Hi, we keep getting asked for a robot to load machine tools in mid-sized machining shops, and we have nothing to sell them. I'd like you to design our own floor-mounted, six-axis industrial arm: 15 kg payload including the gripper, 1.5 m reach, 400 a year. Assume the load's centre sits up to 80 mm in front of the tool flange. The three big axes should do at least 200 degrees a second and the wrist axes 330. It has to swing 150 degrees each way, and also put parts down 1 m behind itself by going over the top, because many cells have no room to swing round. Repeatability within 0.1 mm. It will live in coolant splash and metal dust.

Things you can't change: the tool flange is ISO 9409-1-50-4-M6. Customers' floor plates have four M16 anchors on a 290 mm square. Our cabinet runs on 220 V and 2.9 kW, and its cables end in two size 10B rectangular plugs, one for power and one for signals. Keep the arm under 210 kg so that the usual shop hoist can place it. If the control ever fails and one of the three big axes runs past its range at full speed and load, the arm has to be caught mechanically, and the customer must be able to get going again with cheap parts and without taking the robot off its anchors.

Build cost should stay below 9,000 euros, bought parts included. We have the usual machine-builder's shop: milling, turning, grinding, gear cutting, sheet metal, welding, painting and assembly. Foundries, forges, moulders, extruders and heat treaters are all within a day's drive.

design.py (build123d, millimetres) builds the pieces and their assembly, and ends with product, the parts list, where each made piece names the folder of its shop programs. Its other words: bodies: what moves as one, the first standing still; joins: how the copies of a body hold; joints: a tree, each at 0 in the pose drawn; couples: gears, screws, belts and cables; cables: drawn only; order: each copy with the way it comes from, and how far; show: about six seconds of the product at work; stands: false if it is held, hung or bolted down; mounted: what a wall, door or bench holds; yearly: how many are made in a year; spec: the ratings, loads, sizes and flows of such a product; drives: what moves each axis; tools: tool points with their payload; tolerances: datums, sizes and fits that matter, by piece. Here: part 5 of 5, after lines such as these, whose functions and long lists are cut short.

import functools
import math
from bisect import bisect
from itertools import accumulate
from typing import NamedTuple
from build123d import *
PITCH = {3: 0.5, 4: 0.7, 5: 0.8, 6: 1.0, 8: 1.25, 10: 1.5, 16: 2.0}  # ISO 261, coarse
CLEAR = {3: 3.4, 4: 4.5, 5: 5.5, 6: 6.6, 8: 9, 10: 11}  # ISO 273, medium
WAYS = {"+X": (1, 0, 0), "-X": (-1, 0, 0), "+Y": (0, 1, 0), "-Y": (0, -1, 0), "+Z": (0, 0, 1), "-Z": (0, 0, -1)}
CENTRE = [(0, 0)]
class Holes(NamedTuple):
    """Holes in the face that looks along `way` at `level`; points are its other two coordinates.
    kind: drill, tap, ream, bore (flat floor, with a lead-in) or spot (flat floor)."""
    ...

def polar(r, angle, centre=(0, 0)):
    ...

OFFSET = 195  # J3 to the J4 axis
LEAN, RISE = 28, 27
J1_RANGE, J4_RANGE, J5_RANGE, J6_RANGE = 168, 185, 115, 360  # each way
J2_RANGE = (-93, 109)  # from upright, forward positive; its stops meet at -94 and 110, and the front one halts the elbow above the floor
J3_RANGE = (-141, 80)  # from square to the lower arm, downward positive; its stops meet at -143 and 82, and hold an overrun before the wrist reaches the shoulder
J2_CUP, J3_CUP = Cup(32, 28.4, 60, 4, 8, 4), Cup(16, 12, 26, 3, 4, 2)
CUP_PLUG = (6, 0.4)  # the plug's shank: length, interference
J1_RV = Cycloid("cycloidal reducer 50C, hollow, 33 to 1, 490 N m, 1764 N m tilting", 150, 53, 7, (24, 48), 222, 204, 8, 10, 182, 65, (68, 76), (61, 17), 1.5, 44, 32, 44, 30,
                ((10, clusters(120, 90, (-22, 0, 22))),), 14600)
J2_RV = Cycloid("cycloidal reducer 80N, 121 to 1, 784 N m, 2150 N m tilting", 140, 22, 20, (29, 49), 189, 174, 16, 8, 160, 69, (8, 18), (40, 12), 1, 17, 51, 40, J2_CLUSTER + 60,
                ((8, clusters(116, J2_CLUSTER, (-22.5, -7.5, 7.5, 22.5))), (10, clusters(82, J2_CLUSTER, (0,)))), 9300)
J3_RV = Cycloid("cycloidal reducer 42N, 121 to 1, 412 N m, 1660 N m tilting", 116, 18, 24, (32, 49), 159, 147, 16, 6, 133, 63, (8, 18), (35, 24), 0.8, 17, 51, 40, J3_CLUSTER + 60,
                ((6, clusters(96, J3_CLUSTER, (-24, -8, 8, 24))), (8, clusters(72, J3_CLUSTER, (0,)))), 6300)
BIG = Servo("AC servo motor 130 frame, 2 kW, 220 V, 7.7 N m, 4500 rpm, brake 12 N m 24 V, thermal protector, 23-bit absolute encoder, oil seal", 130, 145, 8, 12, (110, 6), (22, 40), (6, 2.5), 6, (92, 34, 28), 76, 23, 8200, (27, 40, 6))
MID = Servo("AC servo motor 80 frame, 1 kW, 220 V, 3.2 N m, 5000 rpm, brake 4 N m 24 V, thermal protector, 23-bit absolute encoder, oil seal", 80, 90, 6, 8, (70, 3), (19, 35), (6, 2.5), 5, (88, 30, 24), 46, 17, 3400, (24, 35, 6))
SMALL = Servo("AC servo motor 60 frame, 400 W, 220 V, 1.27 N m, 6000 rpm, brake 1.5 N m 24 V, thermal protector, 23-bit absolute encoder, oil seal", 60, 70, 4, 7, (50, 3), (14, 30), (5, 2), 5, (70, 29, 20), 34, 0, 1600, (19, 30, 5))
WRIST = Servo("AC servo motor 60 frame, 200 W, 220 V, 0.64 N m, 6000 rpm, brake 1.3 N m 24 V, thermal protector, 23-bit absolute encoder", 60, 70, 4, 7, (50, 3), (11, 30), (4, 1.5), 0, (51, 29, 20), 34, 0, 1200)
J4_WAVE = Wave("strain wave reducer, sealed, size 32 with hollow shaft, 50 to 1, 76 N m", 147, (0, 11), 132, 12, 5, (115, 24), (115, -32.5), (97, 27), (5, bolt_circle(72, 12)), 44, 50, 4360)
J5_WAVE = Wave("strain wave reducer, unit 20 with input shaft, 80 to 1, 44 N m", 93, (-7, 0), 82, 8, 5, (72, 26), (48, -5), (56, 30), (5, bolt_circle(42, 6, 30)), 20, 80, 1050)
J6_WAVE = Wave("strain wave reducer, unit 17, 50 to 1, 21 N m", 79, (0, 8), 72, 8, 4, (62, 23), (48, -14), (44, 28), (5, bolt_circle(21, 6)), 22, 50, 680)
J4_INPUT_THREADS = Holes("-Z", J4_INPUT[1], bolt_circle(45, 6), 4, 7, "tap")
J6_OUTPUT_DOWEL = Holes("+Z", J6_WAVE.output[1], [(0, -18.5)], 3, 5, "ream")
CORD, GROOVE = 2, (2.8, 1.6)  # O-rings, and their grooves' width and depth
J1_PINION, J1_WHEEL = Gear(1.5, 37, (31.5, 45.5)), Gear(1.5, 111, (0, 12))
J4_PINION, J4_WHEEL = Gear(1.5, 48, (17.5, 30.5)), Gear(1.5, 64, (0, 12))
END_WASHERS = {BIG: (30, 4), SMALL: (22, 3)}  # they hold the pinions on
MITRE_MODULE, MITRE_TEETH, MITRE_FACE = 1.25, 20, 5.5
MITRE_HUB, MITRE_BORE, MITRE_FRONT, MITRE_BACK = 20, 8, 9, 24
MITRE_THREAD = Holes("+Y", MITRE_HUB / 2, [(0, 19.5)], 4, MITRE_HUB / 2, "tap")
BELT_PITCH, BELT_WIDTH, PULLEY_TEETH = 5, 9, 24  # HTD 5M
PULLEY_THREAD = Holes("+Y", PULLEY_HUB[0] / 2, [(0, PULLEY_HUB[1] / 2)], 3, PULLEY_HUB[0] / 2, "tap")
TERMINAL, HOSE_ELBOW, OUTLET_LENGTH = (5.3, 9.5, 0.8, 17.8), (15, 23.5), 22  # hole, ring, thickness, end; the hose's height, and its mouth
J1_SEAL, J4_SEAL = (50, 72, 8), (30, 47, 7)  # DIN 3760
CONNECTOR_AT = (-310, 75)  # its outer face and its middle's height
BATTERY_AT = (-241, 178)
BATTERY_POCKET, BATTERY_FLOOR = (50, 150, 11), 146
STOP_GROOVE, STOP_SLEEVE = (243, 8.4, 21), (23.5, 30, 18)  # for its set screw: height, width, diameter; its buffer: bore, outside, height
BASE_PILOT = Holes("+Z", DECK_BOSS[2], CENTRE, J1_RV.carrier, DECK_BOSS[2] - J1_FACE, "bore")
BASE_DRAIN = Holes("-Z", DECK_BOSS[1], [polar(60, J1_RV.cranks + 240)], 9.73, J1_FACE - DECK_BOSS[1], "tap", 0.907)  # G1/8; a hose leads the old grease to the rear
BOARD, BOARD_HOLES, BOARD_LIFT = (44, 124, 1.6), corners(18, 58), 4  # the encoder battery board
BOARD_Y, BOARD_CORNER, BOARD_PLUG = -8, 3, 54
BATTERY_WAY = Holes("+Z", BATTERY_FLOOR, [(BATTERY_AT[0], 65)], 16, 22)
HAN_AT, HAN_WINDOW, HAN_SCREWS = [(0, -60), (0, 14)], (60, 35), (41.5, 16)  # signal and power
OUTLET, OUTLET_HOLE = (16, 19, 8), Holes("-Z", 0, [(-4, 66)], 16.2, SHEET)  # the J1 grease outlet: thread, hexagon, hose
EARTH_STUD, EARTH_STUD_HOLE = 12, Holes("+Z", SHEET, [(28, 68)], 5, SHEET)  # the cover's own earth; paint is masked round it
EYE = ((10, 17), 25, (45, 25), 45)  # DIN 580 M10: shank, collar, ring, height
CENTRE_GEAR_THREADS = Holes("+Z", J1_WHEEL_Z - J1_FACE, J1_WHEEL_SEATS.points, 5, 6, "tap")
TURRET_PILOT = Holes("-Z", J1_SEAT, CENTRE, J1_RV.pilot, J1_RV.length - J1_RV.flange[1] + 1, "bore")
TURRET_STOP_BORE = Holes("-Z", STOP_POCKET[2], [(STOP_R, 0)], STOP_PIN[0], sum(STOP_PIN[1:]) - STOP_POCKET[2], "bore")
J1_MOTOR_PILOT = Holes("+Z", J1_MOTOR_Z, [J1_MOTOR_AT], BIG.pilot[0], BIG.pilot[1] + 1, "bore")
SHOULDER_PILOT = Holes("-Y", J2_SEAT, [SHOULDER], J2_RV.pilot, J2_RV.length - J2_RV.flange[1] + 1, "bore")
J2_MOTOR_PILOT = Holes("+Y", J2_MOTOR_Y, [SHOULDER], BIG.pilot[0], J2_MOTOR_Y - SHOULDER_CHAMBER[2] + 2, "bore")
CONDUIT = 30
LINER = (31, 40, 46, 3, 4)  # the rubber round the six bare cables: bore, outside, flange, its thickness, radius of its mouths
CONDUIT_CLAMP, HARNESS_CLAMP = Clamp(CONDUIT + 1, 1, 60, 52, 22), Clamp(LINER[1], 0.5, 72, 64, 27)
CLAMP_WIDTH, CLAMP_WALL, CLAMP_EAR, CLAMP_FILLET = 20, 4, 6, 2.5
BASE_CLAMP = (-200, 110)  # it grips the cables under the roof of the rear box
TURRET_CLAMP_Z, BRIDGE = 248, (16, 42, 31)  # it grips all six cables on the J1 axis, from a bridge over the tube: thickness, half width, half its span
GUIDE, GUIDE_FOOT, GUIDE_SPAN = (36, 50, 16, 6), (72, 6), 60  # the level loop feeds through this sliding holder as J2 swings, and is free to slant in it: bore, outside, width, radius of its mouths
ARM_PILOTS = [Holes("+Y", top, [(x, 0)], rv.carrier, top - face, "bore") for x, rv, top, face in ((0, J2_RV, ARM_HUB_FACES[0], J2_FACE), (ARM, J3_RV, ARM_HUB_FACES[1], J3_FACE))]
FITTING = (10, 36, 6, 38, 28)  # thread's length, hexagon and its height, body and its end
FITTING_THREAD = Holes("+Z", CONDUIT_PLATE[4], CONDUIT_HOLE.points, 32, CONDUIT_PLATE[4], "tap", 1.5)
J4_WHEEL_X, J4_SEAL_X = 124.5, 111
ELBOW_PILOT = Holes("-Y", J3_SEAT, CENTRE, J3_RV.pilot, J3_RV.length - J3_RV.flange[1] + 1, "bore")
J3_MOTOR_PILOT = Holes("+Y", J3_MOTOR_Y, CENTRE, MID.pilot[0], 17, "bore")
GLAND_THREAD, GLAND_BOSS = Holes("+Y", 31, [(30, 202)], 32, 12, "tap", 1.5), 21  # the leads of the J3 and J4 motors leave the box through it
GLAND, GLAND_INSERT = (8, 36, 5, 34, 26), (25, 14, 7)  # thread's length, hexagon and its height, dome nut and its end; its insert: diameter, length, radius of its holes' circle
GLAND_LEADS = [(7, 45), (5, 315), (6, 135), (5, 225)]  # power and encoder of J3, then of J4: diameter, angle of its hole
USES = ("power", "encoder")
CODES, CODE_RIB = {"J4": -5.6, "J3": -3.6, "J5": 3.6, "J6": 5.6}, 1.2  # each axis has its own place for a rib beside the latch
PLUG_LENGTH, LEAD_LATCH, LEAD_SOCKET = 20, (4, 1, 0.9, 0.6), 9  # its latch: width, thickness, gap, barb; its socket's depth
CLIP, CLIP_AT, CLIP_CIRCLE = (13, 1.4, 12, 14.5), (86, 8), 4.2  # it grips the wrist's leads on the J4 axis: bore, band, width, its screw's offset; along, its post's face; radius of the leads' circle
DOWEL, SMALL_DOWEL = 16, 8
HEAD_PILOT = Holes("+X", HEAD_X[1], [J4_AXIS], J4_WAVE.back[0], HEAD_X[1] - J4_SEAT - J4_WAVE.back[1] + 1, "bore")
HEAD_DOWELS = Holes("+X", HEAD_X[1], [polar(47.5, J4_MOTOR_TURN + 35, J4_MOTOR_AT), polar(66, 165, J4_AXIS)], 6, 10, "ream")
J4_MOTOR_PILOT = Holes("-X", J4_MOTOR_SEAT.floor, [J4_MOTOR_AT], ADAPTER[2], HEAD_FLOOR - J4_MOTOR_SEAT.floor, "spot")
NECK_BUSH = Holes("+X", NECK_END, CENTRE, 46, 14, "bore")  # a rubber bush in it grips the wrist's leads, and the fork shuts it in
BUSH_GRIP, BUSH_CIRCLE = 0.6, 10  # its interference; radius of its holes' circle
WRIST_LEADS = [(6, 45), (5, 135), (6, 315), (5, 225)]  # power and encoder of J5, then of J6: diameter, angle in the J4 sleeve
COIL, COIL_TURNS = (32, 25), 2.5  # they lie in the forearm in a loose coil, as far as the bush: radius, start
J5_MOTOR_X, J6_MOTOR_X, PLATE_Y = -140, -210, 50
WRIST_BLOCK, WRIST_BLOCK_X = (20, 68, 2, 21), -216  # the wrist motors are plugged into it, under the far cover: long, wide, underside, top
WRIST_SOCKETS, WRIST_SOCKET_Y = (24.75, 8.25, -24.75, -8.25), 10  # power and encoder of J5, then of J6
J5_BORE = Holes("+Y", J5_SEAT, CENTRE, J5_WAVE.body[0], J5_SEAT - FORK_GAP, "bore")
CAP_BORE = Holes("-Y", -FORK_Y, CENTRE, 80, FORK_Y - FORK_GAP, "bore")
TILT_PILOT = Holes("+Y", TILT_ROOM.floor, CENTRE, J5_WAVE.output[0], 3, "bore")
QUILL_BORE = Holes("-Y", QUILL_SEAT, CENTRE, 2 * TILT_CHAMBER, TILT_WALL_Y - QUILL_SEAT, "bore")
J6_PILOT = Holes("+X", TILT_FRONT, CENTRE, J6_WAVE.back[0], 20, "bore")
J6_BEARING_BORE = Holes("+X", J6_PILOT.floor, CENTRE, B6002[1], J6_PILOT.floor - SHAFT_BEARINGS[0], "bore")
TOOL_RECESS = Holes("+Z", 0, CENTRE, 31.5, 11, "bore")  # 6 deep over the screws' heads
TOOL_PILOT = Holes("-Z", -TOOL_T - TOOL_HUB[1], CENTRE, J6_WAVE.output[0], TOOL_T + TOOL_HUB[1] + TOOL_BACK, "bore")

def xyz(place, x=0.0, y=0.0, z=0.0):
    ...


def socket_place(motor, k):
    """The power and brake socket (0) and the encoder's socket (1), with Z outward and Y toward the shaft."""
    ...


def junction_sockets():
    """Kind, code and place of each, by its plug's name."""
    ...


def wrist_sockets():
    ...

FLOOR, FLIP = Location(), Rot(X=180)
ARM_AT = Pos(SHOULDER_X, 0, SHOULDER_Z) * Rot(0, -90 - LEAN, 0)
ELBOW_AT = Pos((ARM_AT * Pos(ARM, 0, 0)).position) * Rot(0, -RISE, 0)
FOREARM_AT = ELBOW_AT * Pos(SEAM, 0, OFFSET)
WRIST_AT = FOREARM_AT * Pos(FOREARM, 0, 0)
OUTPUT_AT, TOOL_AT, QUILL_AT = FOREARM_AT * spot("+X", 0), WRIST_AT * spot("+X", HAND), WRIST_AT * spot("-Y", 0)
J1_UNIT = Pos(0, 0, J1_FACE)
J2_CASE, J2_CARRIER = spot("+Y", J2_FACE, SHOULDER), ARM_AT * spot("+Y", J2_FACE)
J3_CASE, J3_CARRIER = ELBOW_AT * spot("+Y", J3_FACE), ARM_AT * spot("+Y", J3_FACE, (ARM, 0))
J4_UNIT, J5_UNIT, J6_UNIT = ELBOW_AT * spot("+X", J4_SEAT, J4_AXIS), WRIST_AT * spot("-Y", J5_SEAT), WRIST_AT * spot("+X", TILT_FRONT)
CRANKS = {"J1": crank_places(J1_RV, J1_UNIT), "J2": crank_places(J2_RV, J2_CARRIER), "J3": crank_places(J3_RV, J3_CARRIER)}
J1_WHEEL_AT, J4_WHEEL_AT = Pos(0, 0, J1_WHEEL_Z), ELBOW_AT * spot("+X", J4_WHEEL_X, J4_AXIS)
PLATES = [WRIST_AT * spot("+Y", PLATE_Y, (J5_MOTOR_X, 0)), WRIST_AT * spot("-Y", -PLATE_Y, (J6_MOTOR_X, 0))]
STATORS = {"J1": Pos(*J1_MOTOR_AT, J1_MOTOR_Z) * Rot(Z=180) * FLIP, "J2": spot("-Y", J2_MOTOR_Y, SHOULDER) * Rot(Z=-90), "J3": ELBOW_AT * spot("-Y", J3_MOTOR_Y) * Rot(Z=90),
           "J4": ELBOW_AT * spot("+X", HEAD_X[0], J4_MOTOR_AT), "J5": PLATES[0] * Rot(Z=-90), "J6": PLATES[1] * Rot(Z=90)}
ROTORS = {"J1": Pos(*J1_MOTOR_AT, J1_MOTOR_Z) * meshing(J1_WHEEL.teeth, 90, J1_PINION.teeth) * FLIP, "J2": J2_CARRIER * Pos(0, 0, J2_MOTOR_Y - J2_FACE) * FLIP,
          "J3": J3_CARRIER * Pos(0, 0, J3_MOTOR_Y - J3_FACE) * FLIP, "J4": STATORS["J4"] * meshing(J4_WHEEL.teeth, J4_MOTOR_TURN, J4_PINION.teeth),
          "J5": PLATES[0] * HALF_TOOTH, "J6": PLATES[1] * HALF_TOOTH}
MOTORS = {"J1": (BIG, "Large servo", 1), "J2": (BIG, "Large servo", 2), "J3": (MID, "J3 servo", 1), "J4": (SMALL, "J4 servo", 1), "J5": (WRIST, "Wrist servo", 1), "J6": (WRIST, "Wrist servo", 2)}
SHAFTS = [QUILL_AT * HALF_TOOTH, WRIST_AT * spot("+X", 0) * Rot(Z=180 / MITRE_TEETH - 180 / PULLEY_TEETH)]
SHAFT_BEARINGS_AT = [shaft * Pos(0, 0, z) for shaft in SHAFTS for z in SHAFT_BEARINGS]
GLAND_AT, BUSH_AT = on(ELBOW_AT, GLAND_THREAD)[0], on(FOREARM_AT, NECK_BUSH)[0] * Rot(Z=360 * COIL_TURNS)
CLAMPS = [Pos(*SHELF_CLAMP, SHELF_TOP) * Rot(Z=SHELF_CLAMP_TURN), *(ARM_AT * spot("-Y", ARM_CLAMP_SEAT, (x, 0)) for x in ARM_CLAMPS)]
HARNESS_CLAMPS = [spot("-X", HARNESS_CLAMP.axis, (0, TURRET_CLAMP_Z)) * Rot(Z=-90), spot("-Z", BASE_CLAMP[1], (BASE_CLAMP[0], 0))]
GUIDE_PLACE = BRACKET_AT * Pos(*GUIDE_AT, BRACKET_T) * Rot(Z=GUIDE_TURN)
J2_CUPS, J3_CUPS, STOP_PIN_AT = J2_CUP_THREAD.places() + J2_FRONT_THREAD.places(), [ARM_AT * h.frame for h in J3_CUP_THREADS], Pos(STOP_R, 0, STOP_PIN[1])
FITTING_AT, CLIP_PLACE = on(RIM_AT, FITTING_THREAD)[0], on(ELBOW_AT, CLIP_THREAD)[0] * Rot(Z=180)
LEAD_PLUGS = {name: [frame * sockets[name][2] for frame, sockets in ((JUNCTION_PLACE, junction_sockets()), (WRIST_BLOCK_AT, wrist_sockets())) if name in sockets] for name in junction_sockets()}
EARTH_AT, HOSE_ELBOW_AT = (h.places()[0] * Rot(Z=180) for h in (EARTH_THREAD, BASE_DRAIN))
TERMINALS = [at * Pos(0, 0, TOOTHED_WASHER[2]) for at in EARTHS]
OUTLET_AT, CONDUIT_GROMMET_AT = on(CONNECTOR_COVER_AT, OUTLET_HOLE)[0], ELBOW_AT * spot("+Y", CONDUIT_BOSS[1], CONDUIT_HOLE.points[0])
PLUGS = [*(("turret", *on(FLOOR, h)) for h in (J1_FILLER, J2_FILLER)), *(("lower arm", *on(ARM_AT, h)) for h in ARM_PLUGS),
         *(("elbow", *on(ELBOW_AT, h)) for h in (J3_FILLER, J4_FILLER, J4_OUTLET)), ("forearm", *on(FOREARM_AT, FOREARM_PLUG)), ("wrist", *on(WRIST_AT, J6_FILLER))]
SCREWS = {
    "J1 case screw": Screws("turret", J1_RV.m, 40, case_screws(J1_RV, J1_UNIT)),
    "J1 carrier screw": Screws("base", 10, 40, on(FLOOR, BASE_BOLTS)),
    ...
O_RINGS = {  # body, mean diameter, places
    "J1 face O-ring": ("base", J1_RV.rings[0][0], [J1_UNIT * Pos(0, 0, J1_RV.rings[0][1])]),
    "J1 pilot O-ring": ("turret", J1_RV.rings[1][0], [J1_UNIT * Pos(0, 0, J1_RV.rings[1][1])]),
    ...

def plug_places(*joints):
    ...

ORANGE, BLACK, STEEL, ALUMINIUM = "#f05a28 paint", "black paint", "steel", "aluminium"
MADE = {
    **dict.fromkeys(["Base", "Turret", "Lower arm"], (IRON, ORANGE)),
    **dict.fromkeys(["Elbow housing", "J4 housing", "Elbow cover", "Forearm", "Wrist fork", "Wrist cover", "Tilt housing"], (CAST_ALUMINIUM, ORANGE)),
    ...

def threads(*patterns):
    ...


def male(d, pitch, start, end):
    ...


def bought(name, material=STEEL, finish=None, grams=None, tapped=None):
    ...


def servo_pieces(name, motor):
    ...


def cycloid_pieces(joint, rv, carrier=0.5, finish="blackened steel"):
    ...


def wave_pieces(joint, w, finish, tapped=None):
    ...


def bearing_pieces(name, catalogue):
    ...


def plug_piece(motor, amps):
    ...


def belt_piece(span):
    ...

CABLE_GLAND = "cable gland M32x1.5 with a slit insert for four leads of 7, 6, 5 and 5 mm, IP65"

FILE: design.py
PIECES = {
    **{name: {"folder": name.lower().replace(" ", "_"), "material": material, "finish": finish} for name, (material, finish) in MADE.items()},
    **servo_pieces("Large servo", BIG), **servo_pieces("J3 servo", MID), **servo_pieces("J4 servo", SMALL), **servo_pieces("Wrist servo", WRIST),
    **cycloid_pieces("J1", J1_RV, 0.46), **cycloid_pieces("J2", J2_RV), **cycloid_pieces("J3", J3_RV, finish=ORANGE),
    "J1 reducer centre gear": bought(J1_RV.name, STEEL, STEEL, 0.04 * J1_RV.grams, threads(CENTRE_GEAR_THREADS)),
    **wave_pieces("J4", J4_WAVE, STEEL, threads(J4_INPUT_THREADS)), **wave_pieces("J5", J5_WAVE, ORANGE), **wave_pieces("J6", J6_WAVE, ORANGE),
    **bearing_pieces("J1 bearing", "thin section bearing 60 x 78 x 10, radial, 11.4 kN"), **bearing_pieces("J5 bearing", "thin section bearing 6808-2RS, 40 x 52 x 7, radial, sealed both sides, 3.4 kN"),
    **bearing_pieces("Shaft bearing", "ball bearing 6002-2RS, 15 x 32 x 9, radial, sealed both sides, 5.6 kN"),
    **{name: bought("rotary shaft seal {} x {} x {}, type A, nbr".format(*size), "rubber NBR", "black rubber") for name, size in (("J1 lip seal", J1_SEAL), ("J4 lip seal", J4_SEAL))},
    **{name: bought("shaft end washer {} x {} x {}".format(CLEAR[motor.end], *END_WASHERS[motor])) for name, motor in (("J1 end washer", BIG), ("J4 end washer", SMALL))},
    **{name: {"bought": f"{s.standard} M{s.m}x{s.length}", "finish": ORANGE if s.painted else "blackened steel"} for name, s in SCREWS.items()},
    **{name: {"bought": f"ORING {mean - CORD:g}x{CORD}", "material": "rubber NBR"} for name, (_, mean, _) in O_RINGS.items()},
    "Large plug": plug_piece(BIG, 30), "Small plug": plug_piece(MID, 20), "J5 belt": belt_piece(-J5_MOTOR_X), "J6 belt": belt_piece(-J6_MOTOR_X),
    "Pulley": bought(f"timing pulley HTD 5M, {PULLEY_TEETH} teeth, {BELT_WIDTH} mm belt, bore {WRIST.shaft[0]}, keyway", ALUMINIUM, tapped=threads(PULLEY_THREAD)),
    "Mitre gear": bought(f"mitre gear, module {MITRE_MODULE}, {MITRE_TEETH} teeth, bore {MITRE_BORE}, keyway, case hardened", tapped=threads(MITRE_THREAD)),
    "Key": bought("parallel key DIN 6885 A 4 x 4 x 14"), "Mitre key": bought("parallel key DIN 6885 A 2 x 2 x 10"), "Mitre shim": bought("shim ring 8 x 14 x 0.5, steel, DIN 988"),
    "Plate washer": {"bought": "ISO7089 M4"}, "Clinch nut": {"bought": "CLINCH M4"},
    "Circlip": {**bought("bore circlip DIN 472 32 x 1.2, groove 33.7 x 1.3", "spring steel", "blackened steel"), "flexible": True},
    "Dowel": {"bought": f"ISO2338 {HEAD_DOWELS.d}x{DOWEL}"}, "Tool flange dowel": {"bought": f"ISO2338 {J6_OUTPUT_DOWEL.d}x{SMALL_DOWEL}"},
    "Screw plug": bought("screw plug DIN908 M10x1, steel, hexagon socket 5", STEEL, ORANGE, tapped=male(10, 1, 0, -8)),
    "Sealing ring": bought("flat sealing ring DIN 7603 10 x 13.5 x 1, copper, for M10", "copper", ORANGE),
    "Hose elbow": bought("push-in elbow G1/8, 8 mm tube, swivelling, 10 bar", "brass", "nickel", 14, male(BASE_DRAIN.d, BASE_DRAIN.pitch, 0, -6)),  # its three parts are drawn as one

    "Grease outlet": bought("push-in bulkhead fitting M16x1, 8 mm tube, with blanking plug", "brass", "nickel", 30, male(OUTLET[0], 1, 0, -OUTLET_LENGTH)),
    "Outlet nut": bought("hex lock nut M16x1, 19 across flats, 2.5 high", "brass", "nickel", tapped=threads(Holes("+Z", 2.5, CENTRE, OUTLET[0], 2.5, "tap", 1))),
    "Earth terminal": bought("ring cable lug M5 for 2.5 mm2, crimped", "copper, tinned", "tin", 1),
    "Toothed lock washer": bought("toothed lock washer DIN 6797 A 5.3", "spring steel", "zinc steel"), "Earth stud": {"bought": f"STUD M5x{EARTH_STUD}"}, "Earth nut": {"bought": "ISO4032 M5"},
    "Eye bolt": bought("eye bolt DIN 580 M10", STEEL, "zinc steel", tapped=male(EYE[0][0], PITCH[EYE[0][0]], 0, -EYE[0][1])),
    **{name: bought(f"cellular polyurethane rubber buffer plug, head {cup.d} x {cup.pad}, for a {cup.bore} mm bore", "rubber PU", "#f05a28 plastic") for name, cup in (("J2 buffer", J2_CUP), ("J3 buffer", J3_CUP))},
    "J1 buffer sleeve": bought("polyurethane rubber buffer sleeve {} x {} x {}, 90 Shore A".format(*STOP_SLEEVE), "rubber PU", "black rubber"),
    "Harness liner": bought("split rubber grommet, bore {}, for a {} mm clamp, flanges {} x {}".format(*LINER[:4]), "rubber EPDM", "black rubber"),
    "Neck bush": bought(f"slit rubber cable bush {NECK_BUSH.d} x {NECK_BUSH.depth} for four leads of 6, 6, 5 and 5 mm", "rubber EPDM", "black rubber"),
    "Conduit guide": bought("sliding holder for 30 mm conduit, hinged, with bell mouths", "PA6", "#f05a28 plastic"),
    "Conduit fitting": bought("conduit fitting M32x1.5 for 30 mm conduit, locking, with cable gland insert, IP66", "PA6", "black plastic", tapped=male(FITTING_THREAD.d, FITTING_THREAD.pitch, 0, -FITTING[0])),
    "Tube grommet": bought("split rubber cable grommet for a 68 mm hole, bore 32", "rubber EPDM", "black rubber"),
    "Cable clip": bought("P-clip cable clamp 13 mm, 12 wide, for M5", "PA6", "black plastic"),
    "Conduit grommet": bought("split rubber grommet for a 44 mm hole, bore 37, 11 long", "rubber EPDM", "black rubber"),
    "Cable gland": bought(CABLE_GLAND, "PA6", "black plastic", tapped=male(GLAND_THREAD.d, GLAND_THREAD.pitch, 0, -GLAND[0])), "Gland insert": bought(CABLE_GLAND, "rubber EPDM", "black rubber"),
    "Board spacer": bought("aluminium spacer 3.2 x 6 x 4", ALUMINIUM),
    "Power connector": bought("rectangular connector, size 10B bulkhead housing with two locking levers, keyed, with three clip-in modules 34 x 15, 400 V, 6 contacts of 40 A and 12 of 10 A", ALUMINIUM, "grey paint", 190),
    "Signal connector": bought("rectangular connector, size 10B bulkhead housing with two locking levers, keyed, with three clip-in modules 34 x 15, 50 V, 75 contacts of 4 A", ALUMINIUM, "grey paint", 190),
    "Junction block": bought("distribution block with two harness sockets, and four 9-pole and four 8-pole sockets coded by axis, 400 V 16 A", "PA6-GF30 V0", "black plastic", 110),
    "Wrist socket block": bought("socket block with two 9-pole and two 8-pole sockets coded by axis, and moulded-in torsion leads, 400 V 16 A", "PA6-GF30 V0", "black plastic", 40),
    **{name: bought(kind.name + f", coding {name[:2]}" * bool(code), "PA6 V0", "white plastic" if "power" in name else "grey plastic", 4 + 2 * kind.post) for name, (kind, code, _) in junction_sockets().items()},
}


def copies(names):
    """ "Key-2, Dowel" is the second key and the only dowel; "Pulley-1-4" is four copies."""
    found = []
    for name in names.split(", "):
        parts = name.split("-")
        numbers = [int(p) for p in parts if p.isdigit()]
        name = "-".join(parts[:len(parts) - len(numbers)])
        numbers = numbers or [1, len(SCREWS[name].places) if name in SCREWS else 1]
        found += [f"{name}-{k}" for k in range(numbers[0], numbers[-1] + 1)]
    return found


def servo(joint, parts=("stator", "rotor", "brake", "encoder", "seal")):
    motor, name, k = MOTORS[joint]
    return ", ".join(f"{name} {part}-{k}" for part in parts if part != "seal" or motor.seal)


def fixed(*joints):
    return ", ".join(servo(joint, ("stator", "brake", "encoder", "seal")) for joint in joints)


def rotor(joint):
    return servo(joint, ["rotor"])


MOTOR_LEADS, HARNESS_ENDS = (", ".join(f"{owner} {use} plug" for owner in owners for use in USES) for owners in (CODES, ["Harness"]))
WRIST_ENDS = ", ".join(f"{name}-2" for name in wrist_sockets())
BODIES = {body: copies(names) for body, names in {
    "base": "Base, J1 cable tube, J1 reducer carrier, Connector cover, Signal connector, Power connector, Clinch nut-1-8, Hose elbow, Grease outlet, Outlet nut, Earth terminal-1-2, "
            "Toothed lock washer-1-2, Earth stud, Earth nut, Battery cover, Battery board, Board spacer-1-4, Harness saddle-2, Harness strap-2, Harness liner-2, Stop window",
    "turret": f"Turret, J1 reducer case, J1 bearing outer ring, J1 lip seal, J2 reducer case, {fixed('J1', 'J2')}, Large plug-1-4, Eye bolt-1-2, Lifting bracket, Conduit bracket, Clamp saddle, Clamp strap, "
              "Harness saddle, Harness strap, Harness liner, Conduit guide, Tube grommet, J1 stop pin, J1 buffer sleeve, J2 crush cup-1-2, J2 buffer-1-2",
    "lower arm": "Lower arm, J2 reducer carrier, J3 reducer carrier, Clamp saddle-2-3, Clamp strap-2-3, J3 crush cup-1-2, J3 buffer-1-2",
    "elbow": f"Elbow housing, Elbow cover, J4 housing, Dowel-1-2, J3 reducer case, J4 reducer case, J4 lip seal, {fixed('J3', 'J4')}, Small plug-1-2, Junction block, Cable gland, Gland insert, Conduit grommet, J4 motor adapter, "
             f"Elbow gasket, Conduit plate, Conduit fitting, Cable clip, {MOTOR_LEADS}, {HARNESS_ENDS}",
    "forearm": f"Forearm, J4 reducer output, J4 output flange, J4 cable sleeve, Wrist fork, Wrist cover-1-2, Motor plate-1-2, Plate washer-1-8, {fixed('J5', 'J6')}, J5 belt, J6 belt, J5 reducer case, Bearing cap, J5 bearing outer ring, "
               f"Dowel-3-4, Wrist gasket-1-2, Wrist socket block, Neck bush, {WRIST_ENDS}",
    "wrist": "Tilt housing, J5 reducer output, Pinion housing, J5 bearing inner ring, Shaft bearing outer ring-1-4, Circlip-1-2, J6 reducer case, J6 cap",
    "flange": "Tool flange, Tool flange dowel, J6 reducer output",
    "J1 rotor": f"{rotor('J1')}, J1 pinion, J1 end washer", "J1 centre gear": "J1 reducer centre gear, J1 wheel, J1 bearing inner ring",
    "J2 rotor": f"{rotor('J2')}, J2 input gear", "J3 rotor": f"{rotor('J3')}, J3 input gear",
    "J4 rotor": f"{rotor('J4')}, J4 pinion, J4 end washer", "J4 input": "J4 reducer input, J4 wheel",
    "J5 rotor": f"{rotor('J5')}, Pulley-1", "J5 input": "J5 reducer input, Pulley-2", "J6 rotor": f"{rotor('J6')}, Pulley-3",
    "J6 pinion": "Bevel shaft-1, Mitre gear-1, Key-1, Mitre key-1, Mitre shim-1, Shaft bearing inner ring-1-2, Pulley-4", "J6 input": "Bevel shaft-2, Mitre gear-2, Key-2, Mitre key-2, Mitre shim-2, Shaft bearing inner ring-3-4, J6 reducer input",
    **{f"{joint} crank {k}": f"{joint} reducer crank-{k}" for joint in CRANKS for k in (1, 2, 3)},
}.items()}
for name, s in SCREWS.items():
    owners = s.bodies.split(", ")
    for k in range(len(s.places)):
        BODIES[owners[k * len(owners) // len(s.places)]].append(f"{name}-{k + 1}")
for name, (body, _, places) in O_RINGS.items():
    BODIES[body] += copies(f"{name}-1-{len(places)}")
for k, (body, _) in enumerate(PLUGS):
    BODIES[body] += [f"Sealing ring-{k + 1}", f"Screw plug-{k + 1}"]


def way(frame, along="+Z", length=1):
    return [round(v, 6) for v in ((frame * Pos(*WAYS[along])).position - frame.position) * length]


def hinge(name, parent, child, frame, along="+Z", turn=None):
    return {"name": name, "type": "hinge", "on": parent, "moves": child, "at": xyz(frame), "axis": way(frame, along), **({"range": turn} if turn else {})}


def spindle(name, parent, frame, along="+Z"):
    return hinge(name, parent, name, frame, along)


JOINTS = [
    hinge("J1", "base", "turret", J1_UNIT, "+Z", [-J1_RANGE, J1_RANGE]),
    hinge("J2", "turret", "lower arm", ARM_AT, "+Y", [a + LEAN for a in J2_RANGE]),
    hinge("J3", "lower arm", "elbow", ELBOW_AT, "+Y", [a - LEAN + RISE for a in J3_RANGE]),
    hinge("J4", "elbow", "forearm", FOREARM_AT, "+X", [-J4_RANGE, J4_RANGE]),
    hinge("J5", "forearm", "wrist", WRIST_AT, "+Y", [-J5_RANGE, J5_RANGE]),
    hinge("J6", "wrist", "flange", TOOL_AT, "+Z", [-J6_RANGE, J6_RANGE]),
    spindle("J1 centre gear", "turret", J1_WHEEL_AT), spindle("J1 rotor", "turret", ROTORS["J1"], "-Z"), spindle("J2 rotor", "turret", ROTORS["J2"], "-Z"),
    spindle("J3 rotor", "elbow", ROTORS["J3"], "-Z"), spindle("J4 input", "elbow", J4_UNIT), spindle("J4 rotor", "elbow", ROTORS["J4"]),
    spindle("J5 input", "forearm", J5_UNIT, "-Z"), spindle("J5 rotor", "forearm", ROTORS["J5"]),
    spindle("J6 input", "wrist", SHAFT_BEARINGS_AT[2]), spindle("J6 pinion", "wrist", SHAFT_BEARINGS_AT[0], "-Z"), spindle("J6 rotor", "forearm", ROTORS["J6"], "-Z"),
    *(spindle(f"{joint} crank {k + 1}", body, place) for joint, body in (("J1", "base"), ("J2", "lower arm"), ("J3", "lower arm")) for k, place in enumerate(CRANKS[joint])),
]


def couple(follows, drive, ratio, between, **more):
    return {"follows": follows, "drive": drive, **({"ratio": round(ratio, 6)} if ratio else {}), "between": copies(between), **more}


COUPLES = [
    *(couple(f"{joint} crank {k}", joint, pins, f"{joint} reducer crank-{k}, {joint} reducer {output}", unit=True)
      for joint, pins, output in (("J1", J1_RV.pins, "case"), ("J2", -J2_RV.pins, "carrier"), ("J3", J3_RV.pins, "case")) for k in (1, 2, 3)),
    couple("J1 centre gear", "J1", -J1_RV.ratio, "J1 reducer centre gear, J1 reducer carrier", unit=True),
    couple("J1 rotor", "J1 centre gear", -J1_WHEEL.teeth / J1_PINION.teeth, "J1 pinion, J1 wheel"),
    couple("J2 rotor", "J2", J2_RV.ratio, "J2 input gear, J2 reducer crank-1", planet=True),
    couple("J3 rotor", "J3", -J3_RV.ratio, "J3 input gear, J3 reducer crank-1", planet=True),
    couple("J4 input", "J4", -J4_WAVE.ratio, "J4 reducer input, J4 reducer output", unit=True),
    couple("J4 rotor", "J4 input", -J4_WHEEL.teeth / J4_PINION.teeth, "J4 pinion, J4 wheel"),
    couple("J5 input", "J5", -J5_WAVE.ratio, "J5 reducer input, J5 reducer output", unit=True),
    couple("J5 rotor", "J5 input", None, "Pulley-1, Pulley-2", belt="J5 belt-1"),
    couple("J6 input", "J6", -J6_WAVE.ratio, "J6 reducer input, J6 reducer output", unit=True),
    couple("J6 pinion", "J6 input", 1, "Mitre gear-1, Mitre gear-2"),
    couple("J6 rotor", "J6 pinion", None, "Pulley-3, Pulley-4", belt="J6 belt-1"),  # the pinion also rolls as J5 tilts, which the controller makes up for; a couple has one drive
]
# The peaks are what motors and reducers give. The controller's dynamic model holds the tilt of the J1 bearing, from weight, centrifugal force and accelerations together, to its 1764 N m in every pose.
# With 15 kg in the worst pose that leaves J2 620 degrees/s2 while J1 rests, 390 while it swings at 150 degrees/s, and 28 at its full speed, where weight and centrifugal force alone give 1720 N m.
# Only an emergency stop takes more, 2950 N m of the 3528 that this bearing bears for a moment. The controller also scales all accelerations by the tool's mass and centre, to keep J5 under its peak.
DRIVES = [{"joint": joint, "by": copies(servo(joint, ("stator", "rotor"))), "rated": rated, "peak": peak, "speed": speed, "brake": True, **({"with": "J5"} if joint == "J6" else {})}
          for joint, rated, peak, speed in (("J1", 490, 1225, 234), ("J2", 780, 1960, 220), ("J3", 330, 980, 240), ("J4", 60, 180, 372), ("J5", 36, 74, 412), ("J6", 21, 44, 687))]
JOINS = [[*copies(pair), how] for how, pairs in {
    "press": ["J1 bearing inner ring, J1 reducer centre gear", "J1 lip seal, Turret", "J4 lip seal, Elbow housing",
              "J5 bearing inner ring, Pinion housing", *(f"Shaft bearing inner ring-{k}, Bevel shaft-{(k + 1) // 2}" for k in (1, 2, 3, 4)),
              *(f"{name}-{k}, Bevel shaft-{k}" for name in ("Key", "Mitre key") for k in (1, 2)), *(f"{joint} buffer-{k}, {joint} crush cup-{k}" for joint in ("J2", "J3") for k in (1, 2)),
              *(f"Clinch nut-{k}, Connector cover" for k in range(1, 9)), "Earth stud, Connector cover", "Conduit grommet, Elbow cover",
              "J1 buffer sleeve, J1 stop pin", "Tube grommet, Turret", "Neck bush, Forearm"],
    "snap": [f"{name}-{k + 1}, " + ("Junction block", "Wrist socket block")[k] for name, places in LEAD_PLUGS.items() for k in range(len(places))],
    "glue": ["J1 bearing outer ring, Turret"],  # with retaining compound
}.items() for pair in pairs]
SEATS = {  # the bores that locate reducers, motors, bearings and the tool are H7
    "Base": [BASE_PILOT], "Turret": [TURRET_PILOT, TURRET_STOP_BORE, J1_MOTOR_PILOT, SHOULDER_PILOT, J2_MOTOR_PILOT], "Lower arm": ARM_PILOTS, "Elbow housing": [ELBOW_PILOT, J3_MOTOR_PILOT, HEAD_PILOT, J4_MOTOR_PILOT],
    "Wrist fork": [J5_BORE, CAP_BORE], "Tilt housing": [TILT_PILOT, QUILL_BORE, J6_PILOT, J6_BEARING_BORE], "Tool flange": [TOOL_RECESS, TOOL_PILOT],
}


def put(names, frame=None, along="+Z", travel=0):
    step = {"put": [names] if names[0] == "@" else copies(names)}
    return {**step, "from": way(frame, along), "travel": travel} if frame else step


def screwed(names):
    name, first = copies(names)[0].rsplit("-", 1)
    s = SCREWS[name]
    return put(names, s.places[int(first) - 1], "+Z", s.length + 2)


def plugged(*numbers):
    return [put(f"{name}-{k}", PLUGS[k - 1][1], "+Z", 10) for k in numbers for name in ("Sealing ring", "Screw plug")]


def crush_stop(joint, k, at):
    return [put(f"{joint} crush cup-{k}", at, "+Z", 8), screwed(f"{joint} cup screw-{k}"), put(f"{joint} buffer-{k}", at, "+Z", CUP_PLUG[0] + 2)]


def group(name, *steps):
    return {"group": name, "steps": list(steps)}


def reducer(joint):
    return f"{joint} reducer case, {joint} reducer " + (f"carrier, {joint} reducer crank-1-3" if joint in CRANKS else f"output, {joint} reducer input")


def sealed(joint, unit):
    return [put(f"{joint} pilot O-ring", unit, "+Z", 15), put(f"{joint} face O-ring", unit, "-Z", 5)]


def bevel_shaft(k):
    at = SHAFTS[k - 1]
    return group(f"bevel shaft {k}", put(f"Bevel shaft-{k}"), put(f"Shaft bearing inner ring-{2 * k - 1}, Shaft bearing outer ring-{2 * k - 1}", at, "-Z", 30),
                 put(f"Shaft bearing inner ring-{2 * k}, Shaft bearing outer ring-{2 * k}", at, "+Z", 35), put(f"Mitre shim-{k}", at, "-Z", 16), put(f"Key-{k}, Mitre key-{k}", at, "+X", 6),
                 put(f"Mitre gear-{k}", at, "-Z", 16), screwed(f"Mitre gear set screw with thread lock-{k}"))


def wrist_drive(joint, k):
    at, four = PLATES[k - 1], f"{4 * k - 3}-{4 * k}"
    return [group(f"{joint} drive", put(servo(joint)), put(f"Motor plate-{k}", at, "+Z", 32), screwed(f"Wrist servo screw-{four}")), put(f"@{joint} drive", at, "+Z", 112),
            put(f"Plate washer-{four}", at, "+Z", 12), screwed(f"Motor plate screw-{four}"), put(f"Pulley-{2 * k - 1}", at, "+Z", 20), screwed(f"Pulley set screw with thread lock-{2 * k - 1}"), put(f"Pulley-{2 * k}", at, "+Z", 20),
            screwed(f"Pulley set screw with thread lock-{2 * k}"), {**put(f"{joint} belt"), "in_place": "wound"}]  # the endless belt goes on together with its second pulley, and the plate is then shifted to 47 N


def clamp(k, travel=50):
    return [put(names, CLAMPS[k - 1], "+Z", travel) for names in (f"Clamp saddle-{k}", f"Clamp strap-{k}", f"Clamp screw-{2 * k - 1}-{2 * k}")]


def harness_clamp(k, travel):
    return [*(put(f"Harness {part}-{k}", HARNESS_CLAMPS[k - 1], "+Z", travel) for part in ("saddle", "liner", "strap")), screwed(f"Harness screw-{2 * k - 1}-{2 * k}")]


def wrist_cover(k, side):
    return [put(f"Wrist gasket-{k}", FLOOR, side, 30), put(f"Wrist cover-{k}", FLOOR, side, 25), screwed(f"Wrist cover screw-{8 * k - 7}-{8 * k}")]


# The harness of J3 to J6 is a finished loom, with its conduit, fitting and plate on it, two plugs at the elbow, and clip-in modules at the base. Those go first: through the elbow's cover, the lower arm
# and the J1 tube. Its plugs, plate and cover are then closed, and the clamps from the elbow down.
ORDER = [  # the base stands on a raised fixture, open below
    put("Base"),
    put("Board spacer-1-4", FLOOR, "+Z", 14), put("Battery board", FLOOR, "+Z", 12), screwed("Board screw"), put("Battery cover", FLOOR, "+Z", 14), screwed("Battery cover screw"),
    group("turret", put("Turret"), put("J1 lip seal", FLOOR, "-Z", 72), put("J1 stop pin", FLOOR, "-Z", 100), screwed("J1 stop set screw"), put("J1 buffer sleeve", FLOOR, "-Z", 24),
          group("J1 reducer", put(f"{reducer('J1')}, J1 reducer centre gear"), put("J1 wheel", FLOOR, "+Z", 26), screwed("J1 wheel screw with thread lock"),
                put("J1 bearing inner ring, J1 bearing outer ring", FLOOR, "+Z", 12), *sealed("J1", J1_UNIT)),
          put("@J1 reducer", FLOOR, "-Z", 62), screwed("J1 case screw")),
    put("@turret", FLOOR, "+Z", 55), screwed("J1 carrier screw"),
    group("cable tube", put("J1 cable tube"), put("Tube O-ring", FLOOR, "+Z", 140)), put("@cable tube", FLOOR, "-Z", 150), screwed("Tube screw"),
    put("Hose elbow", FLOOR, "-Z", 8), *(put(name, FLOOR, "-Z", 10) for name in ("Toothed lock washer-1", "Earth terminal-1")), screwed("Earth screw"),
    put("Stop window", FLOOR, "+Y", 25), screwed("Stop window screw"),
    group("J1 drive", put(servo("J1")), put("Large servo O-ring-1", STATORS["J1"], "+Z", 45), put("J1 pinion", STATORS["J1"], "+Z", 35), put("J1 end washer", STATORS["J1"], "+Z", 5), screwed("J1 pinion screw with thread lock")),
    put("@J1 drive", FLOOR, "+Z", 60), screwed("Large servo screw-1-4"),
    group("J2 reducer", put(reducer("J2")), *sealed("J2", J2_CASE)), put("@J2 reducer", FLOOR, "-Y", 55), screwed("J2 case screw"),
    group("J2 drive", put(servo("J2")), put("Large servo O-ring-2", STATORS["J2"], "+Z", 45), put("J2 input gear", STATORS["J2"], "+Z", 35), screwed("J2 gear screw with thread lock")),
    put("@J2 drive", FLOOR, "+Y", 135), screwed("Large servo screw-5-8"),
    *(put(f"Large plug-{k + 1}", place, "+Z", 13) for k, place in enumerate(plug_places("J1", "J2"))), *plugged(1, 2),
    put("Lifting bracket", FLOOR, "+Z", 20), screwed("Lifting bracket screw"), put("Eye bolt-1-2", FLOOR, "+Z", 19),
    put("Conduit bracket", FLOOR, "-Y", 10), screwed("Bracket screw"), *crush_stop("J2", 1, J2_CUPS[0]), *crush_stop("J2", 2, J2_CUPS[1]),
    put("Lower arm", FLOOR, "-Y", 25), screwed("J2 outer screw"), screwed("J2 inner screw"), *crush_stop("J3", 1, J3_CUPS[0]), *crush_stop("J3", 2, J3_CUPS[1]),
    group("elbow", put("Elbow housing"), group("J3 reducer", put(reducer("J3")), *sealed("J3", J3_CASE)), put("@J3 reducer", FLOOR, "-Y", 45), screwed("J3 case screw"), screwed("J3 stop screw"),
          group("J3 drive", put(servo("J3")), put("J3 servo O-ring", STATORS["J3"], "+Z", 40), put("J3 input gear", STATORS["J3"], "+Z", 33), screwed("J3 gear screw with thread lock")),
          put("@J3 drive", FLOOR, "+Y", 120), screwed("J3 servo screw"), *(put(f"Small plug-{k + 1}", place, "+Z", 13) for k, place in enumerate(plug_places("J3"))),
          put("J4 lip seal", J4_UNIT, "+Z", 52), put("Dowel-1-2", J4_UNIT, "+Z", 11),
          put("J4 housing", J4_UNIT, "+Z", 12), screwed("J4 housing screw"),
          group("J4 reducer", put(reducer("J4")), put("J4 wheel", J4_UNIT, "-Z", 6), screwed("J4 wheel screw with thread lock")), put("@J4 reducer", J4_UNIT, "+Z", 80), screwed("J4 case screw"),
          group("J4 drive", put(servo("J4")), put("J4 servo O-ring", J4_UNIT, "+Z", 33), put("J4 motor adapter", J4_UNIT, "+Z", 33), screwed("J4 servo screw"), put("Adapter O-ring", J4_UNIT, "+Z", 25),
                put("J4 pinion", J4_UNIT, "+Z", 26), put("J4 end washer", J4_UNIT, "+Z", 5), screwed("J4 pinion screw with thread lock")),
          {"put": ["@J4 drive"], "path": [way(J4_UNIT, "-Z", 42), way(FLOOR, "+Y", 110)]}, screwed("Adapter screw"), *plugged(5, 6, 7),
          put("J4 output flange", J4_UNIT, "+Z", 6), screwed("J4 output screw"), put("J4 cable sleeve", J4_UNIT, "+Z", 110), screwed("Sleeve screw"), put("Dowel-3", J4_UNIT, "+Z", 9),
          put("Cable gland, Gland insert", FLOOR, "+Y", 10), put("Junction block", FLOOR, "-Y", 100), screwed("Junction screw")),
    put("@elbow", FLOOR, "+Y", 30), screwed("J3 outer screw"), screwed("J3 inner screw"), *plugged(3, 4),
    group("wrist", put("Wrist fork"), put("Tilt housing", WRIST_AT, "+X", 135), put(reducer("J5"), FLOOR, "+Y", 35), screwed("J5 case screw"), screwed("J5 output screw"),
          bevel_shaft(2), put("@bevel shaft 2", WRIST_AT, "+X", 75), put("Circlip-2", WRIST_AT, "+X", 26),
          group("J6 reducer", put(reducer("J6")), put("J6 pilot O-ring", J6_UNIT, "-Z", 10)), put("@J6 reducer", WRIST_AT, "+X", 22), screwed("J6 hub screw with thread lock"), put("J6 cap", WRIST_AT, "+X", 30), screwed("J6 case screw"),
          put("J6 face O-ring", WRIST_AT, "+X", 5), put("Tool flange dowel", WRIST_AT, "+X", 6), put("Tool flange", WRIST_AT, "+X", 6), screwed("Tool flange screw"),
          group("J6 pinion", put("Pinion housing"), put("Pinion housing O-ring", FLOOR, "+Y", 10), bevel_shaft(1), put("@bevel shaft 1", FLOOR, "-Y", 55), put("Circlip-1", FLOOR, "-Y", 26)), put("@J6 pinion", FLOOR, "-Y", 52), screwed("Pinion housing screw"),
          put("J5 bearing inner ring, J5 bearing outer ring", FLOOR, "-Y", 30), put("Bearing cap", FLOOR, "-Y", 32), screwed("Bearing cap screw"), *wrist_drive("J5", 1), *wrist_drive("J6", 2),
          put("Wrist socket block", FLOOR, "+Y", 12), screwed("Wrist block screw"), put(WRIST_ENDS, WRIST_AT, "+X", 10),
          group("forearm", put("Forearm"), put("Dowel-4", WRIST_AT, "+X", 11), put("Neck bush", WRIST_AT, "+X", 16), *plugged(8)), put("@forearm", WRIST_AT, "-X", 12), screwed("Fork screw"), *plugged(9)),
    put("@wrist", WRIST_AT, "+X", 15),
    *({"put": copies(f"Forearm screw-{2 * k + 1}-{2 * k + 2}"), "path": [way(FOREARM_AT, "+X", 37), way(FOREARM_AT * Rot(X=45 + 90 * k), "+Y", 90)]} for k in range(4)),  # a driver has 240 mm behind each
    *wrist_cover(1, "-Y"), *wrist_cover(2, "+Y"), put(MOTOR_LEADS, FLOOR, "-Y", 90), put("Cable clip", FLOOR, "-Y", 85), screwed("Clip screw"),
    put(HARNESS_ENDS, FLOOR, "-Y", 12), group("conduit end", put("Conduit plate"), put("Conduit fitting", FLOOR, "-Y", 12)), put("@conduit end", FLOOR, "-Y", 10), screwed("Conduit plate screw"),
    put("Elbow gasket", FLOOR, "-Y", 40), group("elbow cover", put("Elbow cover"), put("Conduit grommet", FLOOR, "+Y", 28)), put("@elbow cover", FLOOR, "-Y", 52), screwed("Elbow cover screw"),
    *clamp(3), *clamp(2), put("Conduit guide", FLOOR, "-Y", 10), screwed("Guide screw"),
    {"put": copies("Tube grommet"), "path": [way(FLOOR, "+Z", 4), way(FLOOR, "-X", 250)]}, *harness_clamp(1, 250), *harness_clamp(2, 50), *clamp(1, 100),
    group("connectors", put("Connector cover"), put("Clinch nut-1-8", FLOOR, "+X", 28), put("Signal connector, Power connector", FLOOR, "-X", 18), screwed("Connector screw"),
          put("Grease outlet", FLOOR, "-X", 24), put("Outlet nut", FLOOR, "+X", 28),
          put("Earth stud", FLOOR, "-X", 14), *(put(name, FLOOR, "+X", 14) for name in ("Toothed lock washer-2", "Earth terminal-2", "Earth nut"))),
    put("@connectors", FLOOR, "-X", 26), screwed("Connector cover screw-1-2"), screwed("Connector cover screw-3-4"),
]


def run(body, frame, *points):
    """Points of a cable in a frame; three more numbers give its heading there."""
    return [[body, xyz(frame, *p[:3]), *([[round(v, 3) for v in ((frame * Pos(*p[3:])).position - frame.position).normalized()]] if p[3:] else [])] for p in points]


def into_plug(body, joint, k):
    """The last point of a motor's power (0) or encoder (1) cable."""
    motor = MOTORS[joint][0]
    r = motor.socket / 2
    return run(body, plug_places(joint)[k], (0, r + 6, 15 + r, 0, -1, 0) if r else (0, 0, 8, 0, 0, -1))


def cable(d, finish, *runs):
    return {"d": d, "finish": finish, "through": [point for points in runs for point in points]}


def from_base(k, d, angle, entry, *runs):
    """From the power (0) or the signal (1) connector, through the clamp in the base, round the slack loop, up the J1 tube and through the clamp on the turret; it keeps its angle round the bundle."""
    r, middle, last = (LINER[0] - d) / 2, BASE_CLAMP[1] - HARNESS_CLAMP.axis, LOOP[-1][3]
    (y, z), (u, v) = polar(r, angle - last), polar(r, angle + 90)
    loop = [point for *at, heading, climb in LOOP for point in run("base", Pos(*at) * Rot(Z=heading) * Rot(Y=-climb), (0, y, z, 1, 0, 0))]
    return cable(d, (POWER, SIGNAL)[k], run("base", FLOOR, (HAN_BACK, entry[0] - HAN_AT[1 - k][1], CONNECTOR_AT[1] + entry[1], 1, 0, 0), *((BASE_CLAMP[0] + end, y, middle + z, 1, 0, 0) for end in CLAMP_ENDS)),
                 loop, run("turret", FLOOR, *((u, v, TURRET_CLAMP_Z + end, 0, 0, 1) for end in CLAMP_ENDS)), *runs)


def out_of_plug(body, name):
    return run(body, LEAD_PLUGS[name][body != "elbow"], (0, 0, PLUG_LENGTH, 0, 0, 1))

def through_gland(joint, k, inside, outside):
    """A motor's power (0) or encoder (1) lead: out of its plug on the junction block, round, and through the gland."""
    d, angle = GLAND_LEADS[2 * (joint == "J4") + k]
    hole = run("elbow", GLAND_AT, *((*polar(GLAND_INSERT[2], angle), z, 0, 0, 1) for z in (-GLAND[0], GLAND[4])))
    return cable(d, (POWER, SIGNAL)[k], out_of_plug("elbow", f"{joint} {USES[k]} plug"), run("elbow", ELBOW_AT, *inside), hole, run("elbow", ELBOW_AT, *outside), into_plug("elbow", joint, k))


def coil(angle, steps=20):
    """A lead's way through the forearm; it eases out of the sleeve and into the bush."""
    (r, start), points = COIL, []
    for t in (s / steps for s in range(1, steps)):
        wound, core = (1 - math.cos(math.pi * t)) / 2, CLIP_CIRCLE + (BUSH_CIRCLE - CLIP_CIRCLE) * t
        points.append((start + (NECK_BUSH.floor - start) * t, *polar(core + (r - core) * math.sin(math.pi * wound) ** 0.8, angle + 360 * COIL_TURNS * wound)))
    return points


def through_sleeve(joint, k, loop, rise):
    """A wrist lead: out of its plug on the junction block, through the clip and the J4 sleeve, round the coil, through the bush in the neck, and into the back of the wrist's block."""
    n = 2 * (joint == "J6") + k
    d, angle = WRIST_LEADS[n]
    y, z = polar(CLIP_CIRCLE, angle)
    return cable(d, (POWER, SIGNAL)[k], out_of_plug("elbow", f"{joint} {USES[k]} plug"), run("elbow", ELBOW_AT, *loop, *((x, y, OFFSET + z, 1, 0, 0) for x in (CLIP_AT[0] - CLIP[2] / 2, J4_SEAL_X))),
                 run("forearm", FOREARM_AT, (COIL[1], y, z, 1, 0, 0), *coil(angle)), run("forearm", BUSH_AT, *((*polar(BUSH_CIRCLE, angle), h, 0, 0, 1) for h in (-NECK_BUSH.depth, 0))),
                 run("forearm", WRIST_AT, *rise, (WRIST_BLOCK_X - WRIST_BLOCK[0] / 2, PLATE_Y + WRIST_SOCKET_Y, -WRIST_SOCKETS[n], 1, 0, 0)))


def in_clamp(body, k, heading=1):
    return run(body, CLAMPS[k], *((heading * x, 0, CONDUIT_CLAMP.axis, heading, 0, 0) for x in CLAMP_ENDS))


# All cables are rated for 360 degrees of twist a metre. J1 twists its six over 900 mm, between two lined clamps; J4 twists the wrist's four over 620 mm, between the clip and the bush.
LOOP = [(-123, -17, 54, -43, -41), (-73, -102, 25, -52, 2), (41, -123, 34, 19, -2), (123, -42, 32, 72, 0), (100, 80, 30, 138, -2), (2, 80, 25, 222, 0), (-17, 34, 37, 275, 29),
        (0, 0, 98, 270, 90)]  # slack, under the deck: place, heading, climb
POWER, SIGNAL, HOSE, EARTH = "black rubber", "#202020 plastic", "black plastic", "#8fbf26 plastic"
CLAMP_ENDS, HAN_BACK = (-CLAMP_WIDTH / 2, CLAMP_WIDTH / 2), CONNECTOR_AT[0] + 16
CABLES = [
    cable(CONDUIT, HOSE, in_clamp("turret", 0, -1), run("turret", FLOOR, (-191, -45, 227), (-193, -122, 237), (-150, -177, 244), (-79, -195, 246), (-33, -186, 251)),
          run("turret", GUIDE_PLACE, (0, 0, GUIDE[1] / 2, 1, 0, 0.25)), run("turret", FLOOR, (63, -212, 303), (92, -242, 351)),
          run("lower arm", ARM_AT, (1, -240, 42), (47, -210, 10)), in_clamp("lower arm", 1), run("lower arm", ARM_AT, (220, -190, 0), (380, -190, 0)),
          in_clamp("lower arm", 2), run("lower arm", ARM_AT, (596, -212, -43)), run("elbow", ELBOW_AT, (81, -232, 96), (104, -212, 169), (106, -164, 217)),
          run("elbow", FITTING_AT, (0, 0, FITTING[4], 0, 0, -1), (0, 0, FITTING[2], 0, 0, -1))),
    from_base(0, 14, 135, (-6, 5), run("turret", FLOOR, (-31, -5, 303), (-78, 12, 310), (-115, 49, 273), (-141, 43, 240)), run("turret", CLAMPS[0], (CLAMP_ENDS[1], -5.5, CONDUIT_CLAMP.axis, -1, 0, 0))),  # power and brakes of J3 to J6
    from_base(1, 11, 48, (-9, 7), run("turret", FLOOR, (-25, 10, 291), (-66, 22, 295), (-116, 59, 246), (-154, 49, 231)), run("turret", CLAMPS[0], (CLAMP_ENDS[1], 7, CONDUIT_CLAMP.axis, -1, 0, 0))),  # their encoders
    from_base(0, 10, 215, (-5, -23), run("turret", FLOOR, (-11, -5, 311), (-58, 12, 322), (-87, 73, 276)), into_plug("turret", "J1", 0)),
    from_base(1, 7, 358, (-1, 22), run("turret", FLOOR, (-25, 26, 303), (-79, 53, 273), (-75, 160, 261), (-36, 192, 291)), into_plug("turret", "J1", 1)),
    from_base(0, 10, 275, (9, -16), run("turret", FLOOR, (42, -3, 301), (122, 16, 283), (150, 56, 298)), into_plug("turret", "J2", 0)),
    from_base(1, 7, 321, (10, 9), run("turret", FLOOR, (39, 14, 291), (114, 33, 274), (136, 86, 296)), into_plug("turret", "J2", 1)),
    cable(5, SIGNAL, run("base", FLOOR, (BATTERY_AT[0], BOARD_Y + BOARD_PLUG, BATTERY_FLOOR + BOARD_LIFT + 5, 0, 1, 0), (*BATTERY_WAY.points[0], BATTERY_FLOOR - 8, 0, 0, -1), (-255, 69, 110),
                         (HAN_BACK, 70, 100, -1, 0, 0))),  # back-up rail
    cable(3.5, EARTH, run("base", FLOOR, (HAN_BACK, -24, 62, 1, 0, 0)), run("base", TERMINALS[0], (TERMINAL[3], 0, 2.5, -1, 0, 0))),  # earth of the base
    cable(3.5, EARTH, run("base", FLOOR, (HAN_BACK, -3, 100, 1, 0, 0), (-276, -14, 108), (-278, -22, 113)), run("base", TERMINALS[1], (TERMINAL[3], 0, 2.5, -1, 0, 0))),  # and of its cover
    cable(OUTLET[2], "white plastic", run("base", HOSE_ELBOW_AT, (HOSE_ELBOW[1], 0, HOSE_ELBOW[0], 1, 0, 0)), run("base", OUTLET_AT, (0, 0, -OUTLET_LENGTH, 0, 0, 1))),
    *(cable(d, finish, out_of_plug("elbow", f"Harness {use} plug"), run("elbow", FITTING_AT, (0, y, -FITTING[0], 0, 0, 1), (0, y, FITTING[2], 0, 0, 1)))
      for d, finish, y, use in zip((14, 11), (POWER, SIGNAL), (5.5, -7), USES)),  # the harness, into the conduit
    through_gland("J3", 0, [(37, -39, 220), (39, -14, 190)], [(36, 87, 175), (36, 91, 157), (40, 97, 109)]),
    through_gland("J3", 1, [(56, -69, 186), (20, -52, 164)], [(43, 83, 185), (51, 108, 139), (51, 122, 101)]),
    through_gland("J4", 0, [(31, -52, 233), (38, -35, 189)], [(27, 90, 195), (25, 116, 163)]),
    through_gland("J4", 1, [(10, -51, 196), (11, -32, 175)], [(14, 91, 191), (7, 110, 167)]),
    through_sleeve("J5", 0, [(58, -37, 253), (48, -66, 163), (48, 5, 185)], [(-253, 0, -12), (-248, 24, -25), (-242, 53, -25)]),
    through_sleeve("J5", 1, [(48, -74, 219), (41, -66, 161), (35, -5, 179)], [(-257, 12, -6), (-248, 32, -7), (-243, 51, -8)]),
    through_sleeve("J6", 0, [(70, -61, 225), (44, -82, 166), (31, -35, 166)], [(-253, 0, 12), (-248, 24, 25), (-242, 53, 25)]),
    through_sleeve("J6", 1, [(53, -54, 221), (46, -54, 193), (58, -18, 186)], [(-257, 12, 6), (-248, 32, 7), (-243, 51, 8)]),
    *(cable(d, finish, out_of_plug("forearm", f"{joint} {USES[k]} plug"), run("forearm", WRIST_AT, *points), run("forearm", STATORS[joint] * socket_place(WRIST, k), (-6, 0, 4, 1, 0, 0)))
      for joint, k, d, finish, points in (  # the wrist motors' own leads
          ("J5", 0, 6, POWER, [(-175, 47, -23), (-176, 14, -13), (-169, -1, 26)]), ("J5", 1, 5, SIGNAL, [(-173, 43, -2), (-175, 26, 8), (-180, -16, 32)]),
          ("J6", 0, 6, POWER, [(-172, 43, 29), (-177, 23, 33)]), ("J6", 1, 5, SIGNAL, [(-181, 56, 14), (-180, 46, 25)]))),
]

product = {
    "name": "Six-axis industrial robot arm, 15 kg, 1.5 m",
    "yearly": 400,
    "pieces": PIECES,
    "bodies": BODIES,
    "joins": JOINS,
    "tolerances": {name: {"features": [{"at": xyz(h.places(-h.depth / 2)[0]), "d": h.d, "size": "H7"} for h in bores]} for name, bores in SEATS.items()},
    "joints": JOINTS,
    "couples": COUPLES,
    "drives": DRIVES,
    "tools": [{"on": "Tool flange-1", "at": xyz(TOOL_AT), "payload_kg": 15}],
    # Supply, all from the cabinet through the power connector (motor phases and earth) and the signal connector (encoders and brakes):
    #   motor rail: 310 V DC link from 220 V, 2.9 kVA behind the cabinet's breaker, to six servo drives; J1 and J2 9 A (27 A peak), J3 5 A (15 A), J4 2.8 A (8.4 A), J5 and J6 1.6 A (4.8 A), each on its own four cores
    #   brake rail: 24 V DC, 5 A, from the safety board; J1 and J2 0.8 A, J3 0.5 A, J4 to J6 0.3 A, each on a pair in its motor's power cable;
    #     these pairs cross to the signal connector behind the connector cover, which isn't drawn
    #   encoder rail: 5 V DC, 0.15 A from each drive's encoder input, with its data pair, in the encoder cables
    #   back-up rail: 3.6 V, 1 mA, from the battery board, through its diodes and fuse, to the signal connector and on to all six encoders
    #   J1 and J2 have cables of their own; J3 to J6 share the harness and the conduit as far as the junction block; four leads run on to the wrist's socket block, and are changed with it as a set.
    #   The motors' thermal protectors, a pair in each power cable, lie in one loop that the cabinet watches; every screen is carried through its plugs.
    #   Earth runs with each power cable to its motor's frame, and by wires of their own to the base and to the connector cover.
    #   The stop buttons on cabinet and pendant open two channels that cut the motor rail and the brake rail, so that all six brakes close. The arm has no fan, and no sensor outside its motors.
    "cables": CABLES,
    "order": ORDER,
    "show": [
        {"move": {"J1": -40, "J2": 62, "J3": 5, "J5": 50}, "seconds": 1.3},
        {"move": {"J2": 35, "J3": 0, "J5": 82, "J6": 90}, "seconds": 0.7},
        {"move": {"J1": 130, "J4": 90, "J5": -45, "J6": -270}, "seconds": 1.6},
        {"move": {"J2": 70, "J3": -15, "J4": 0, "J5": 62}, "seconds": 0.9},
        {"move": {"J1": 0, "J2": 0, "J3": 0, "J5": 0, "J6": 0}, "seconds": 1.5},
    ],
    "stands": False,
    "mounted": ["Base-1"],
    "spec": {"grams": 190000, "volts": 220, "watts": 2900, "mates": [["Tool flange-1", "PCD 50"]]},
}
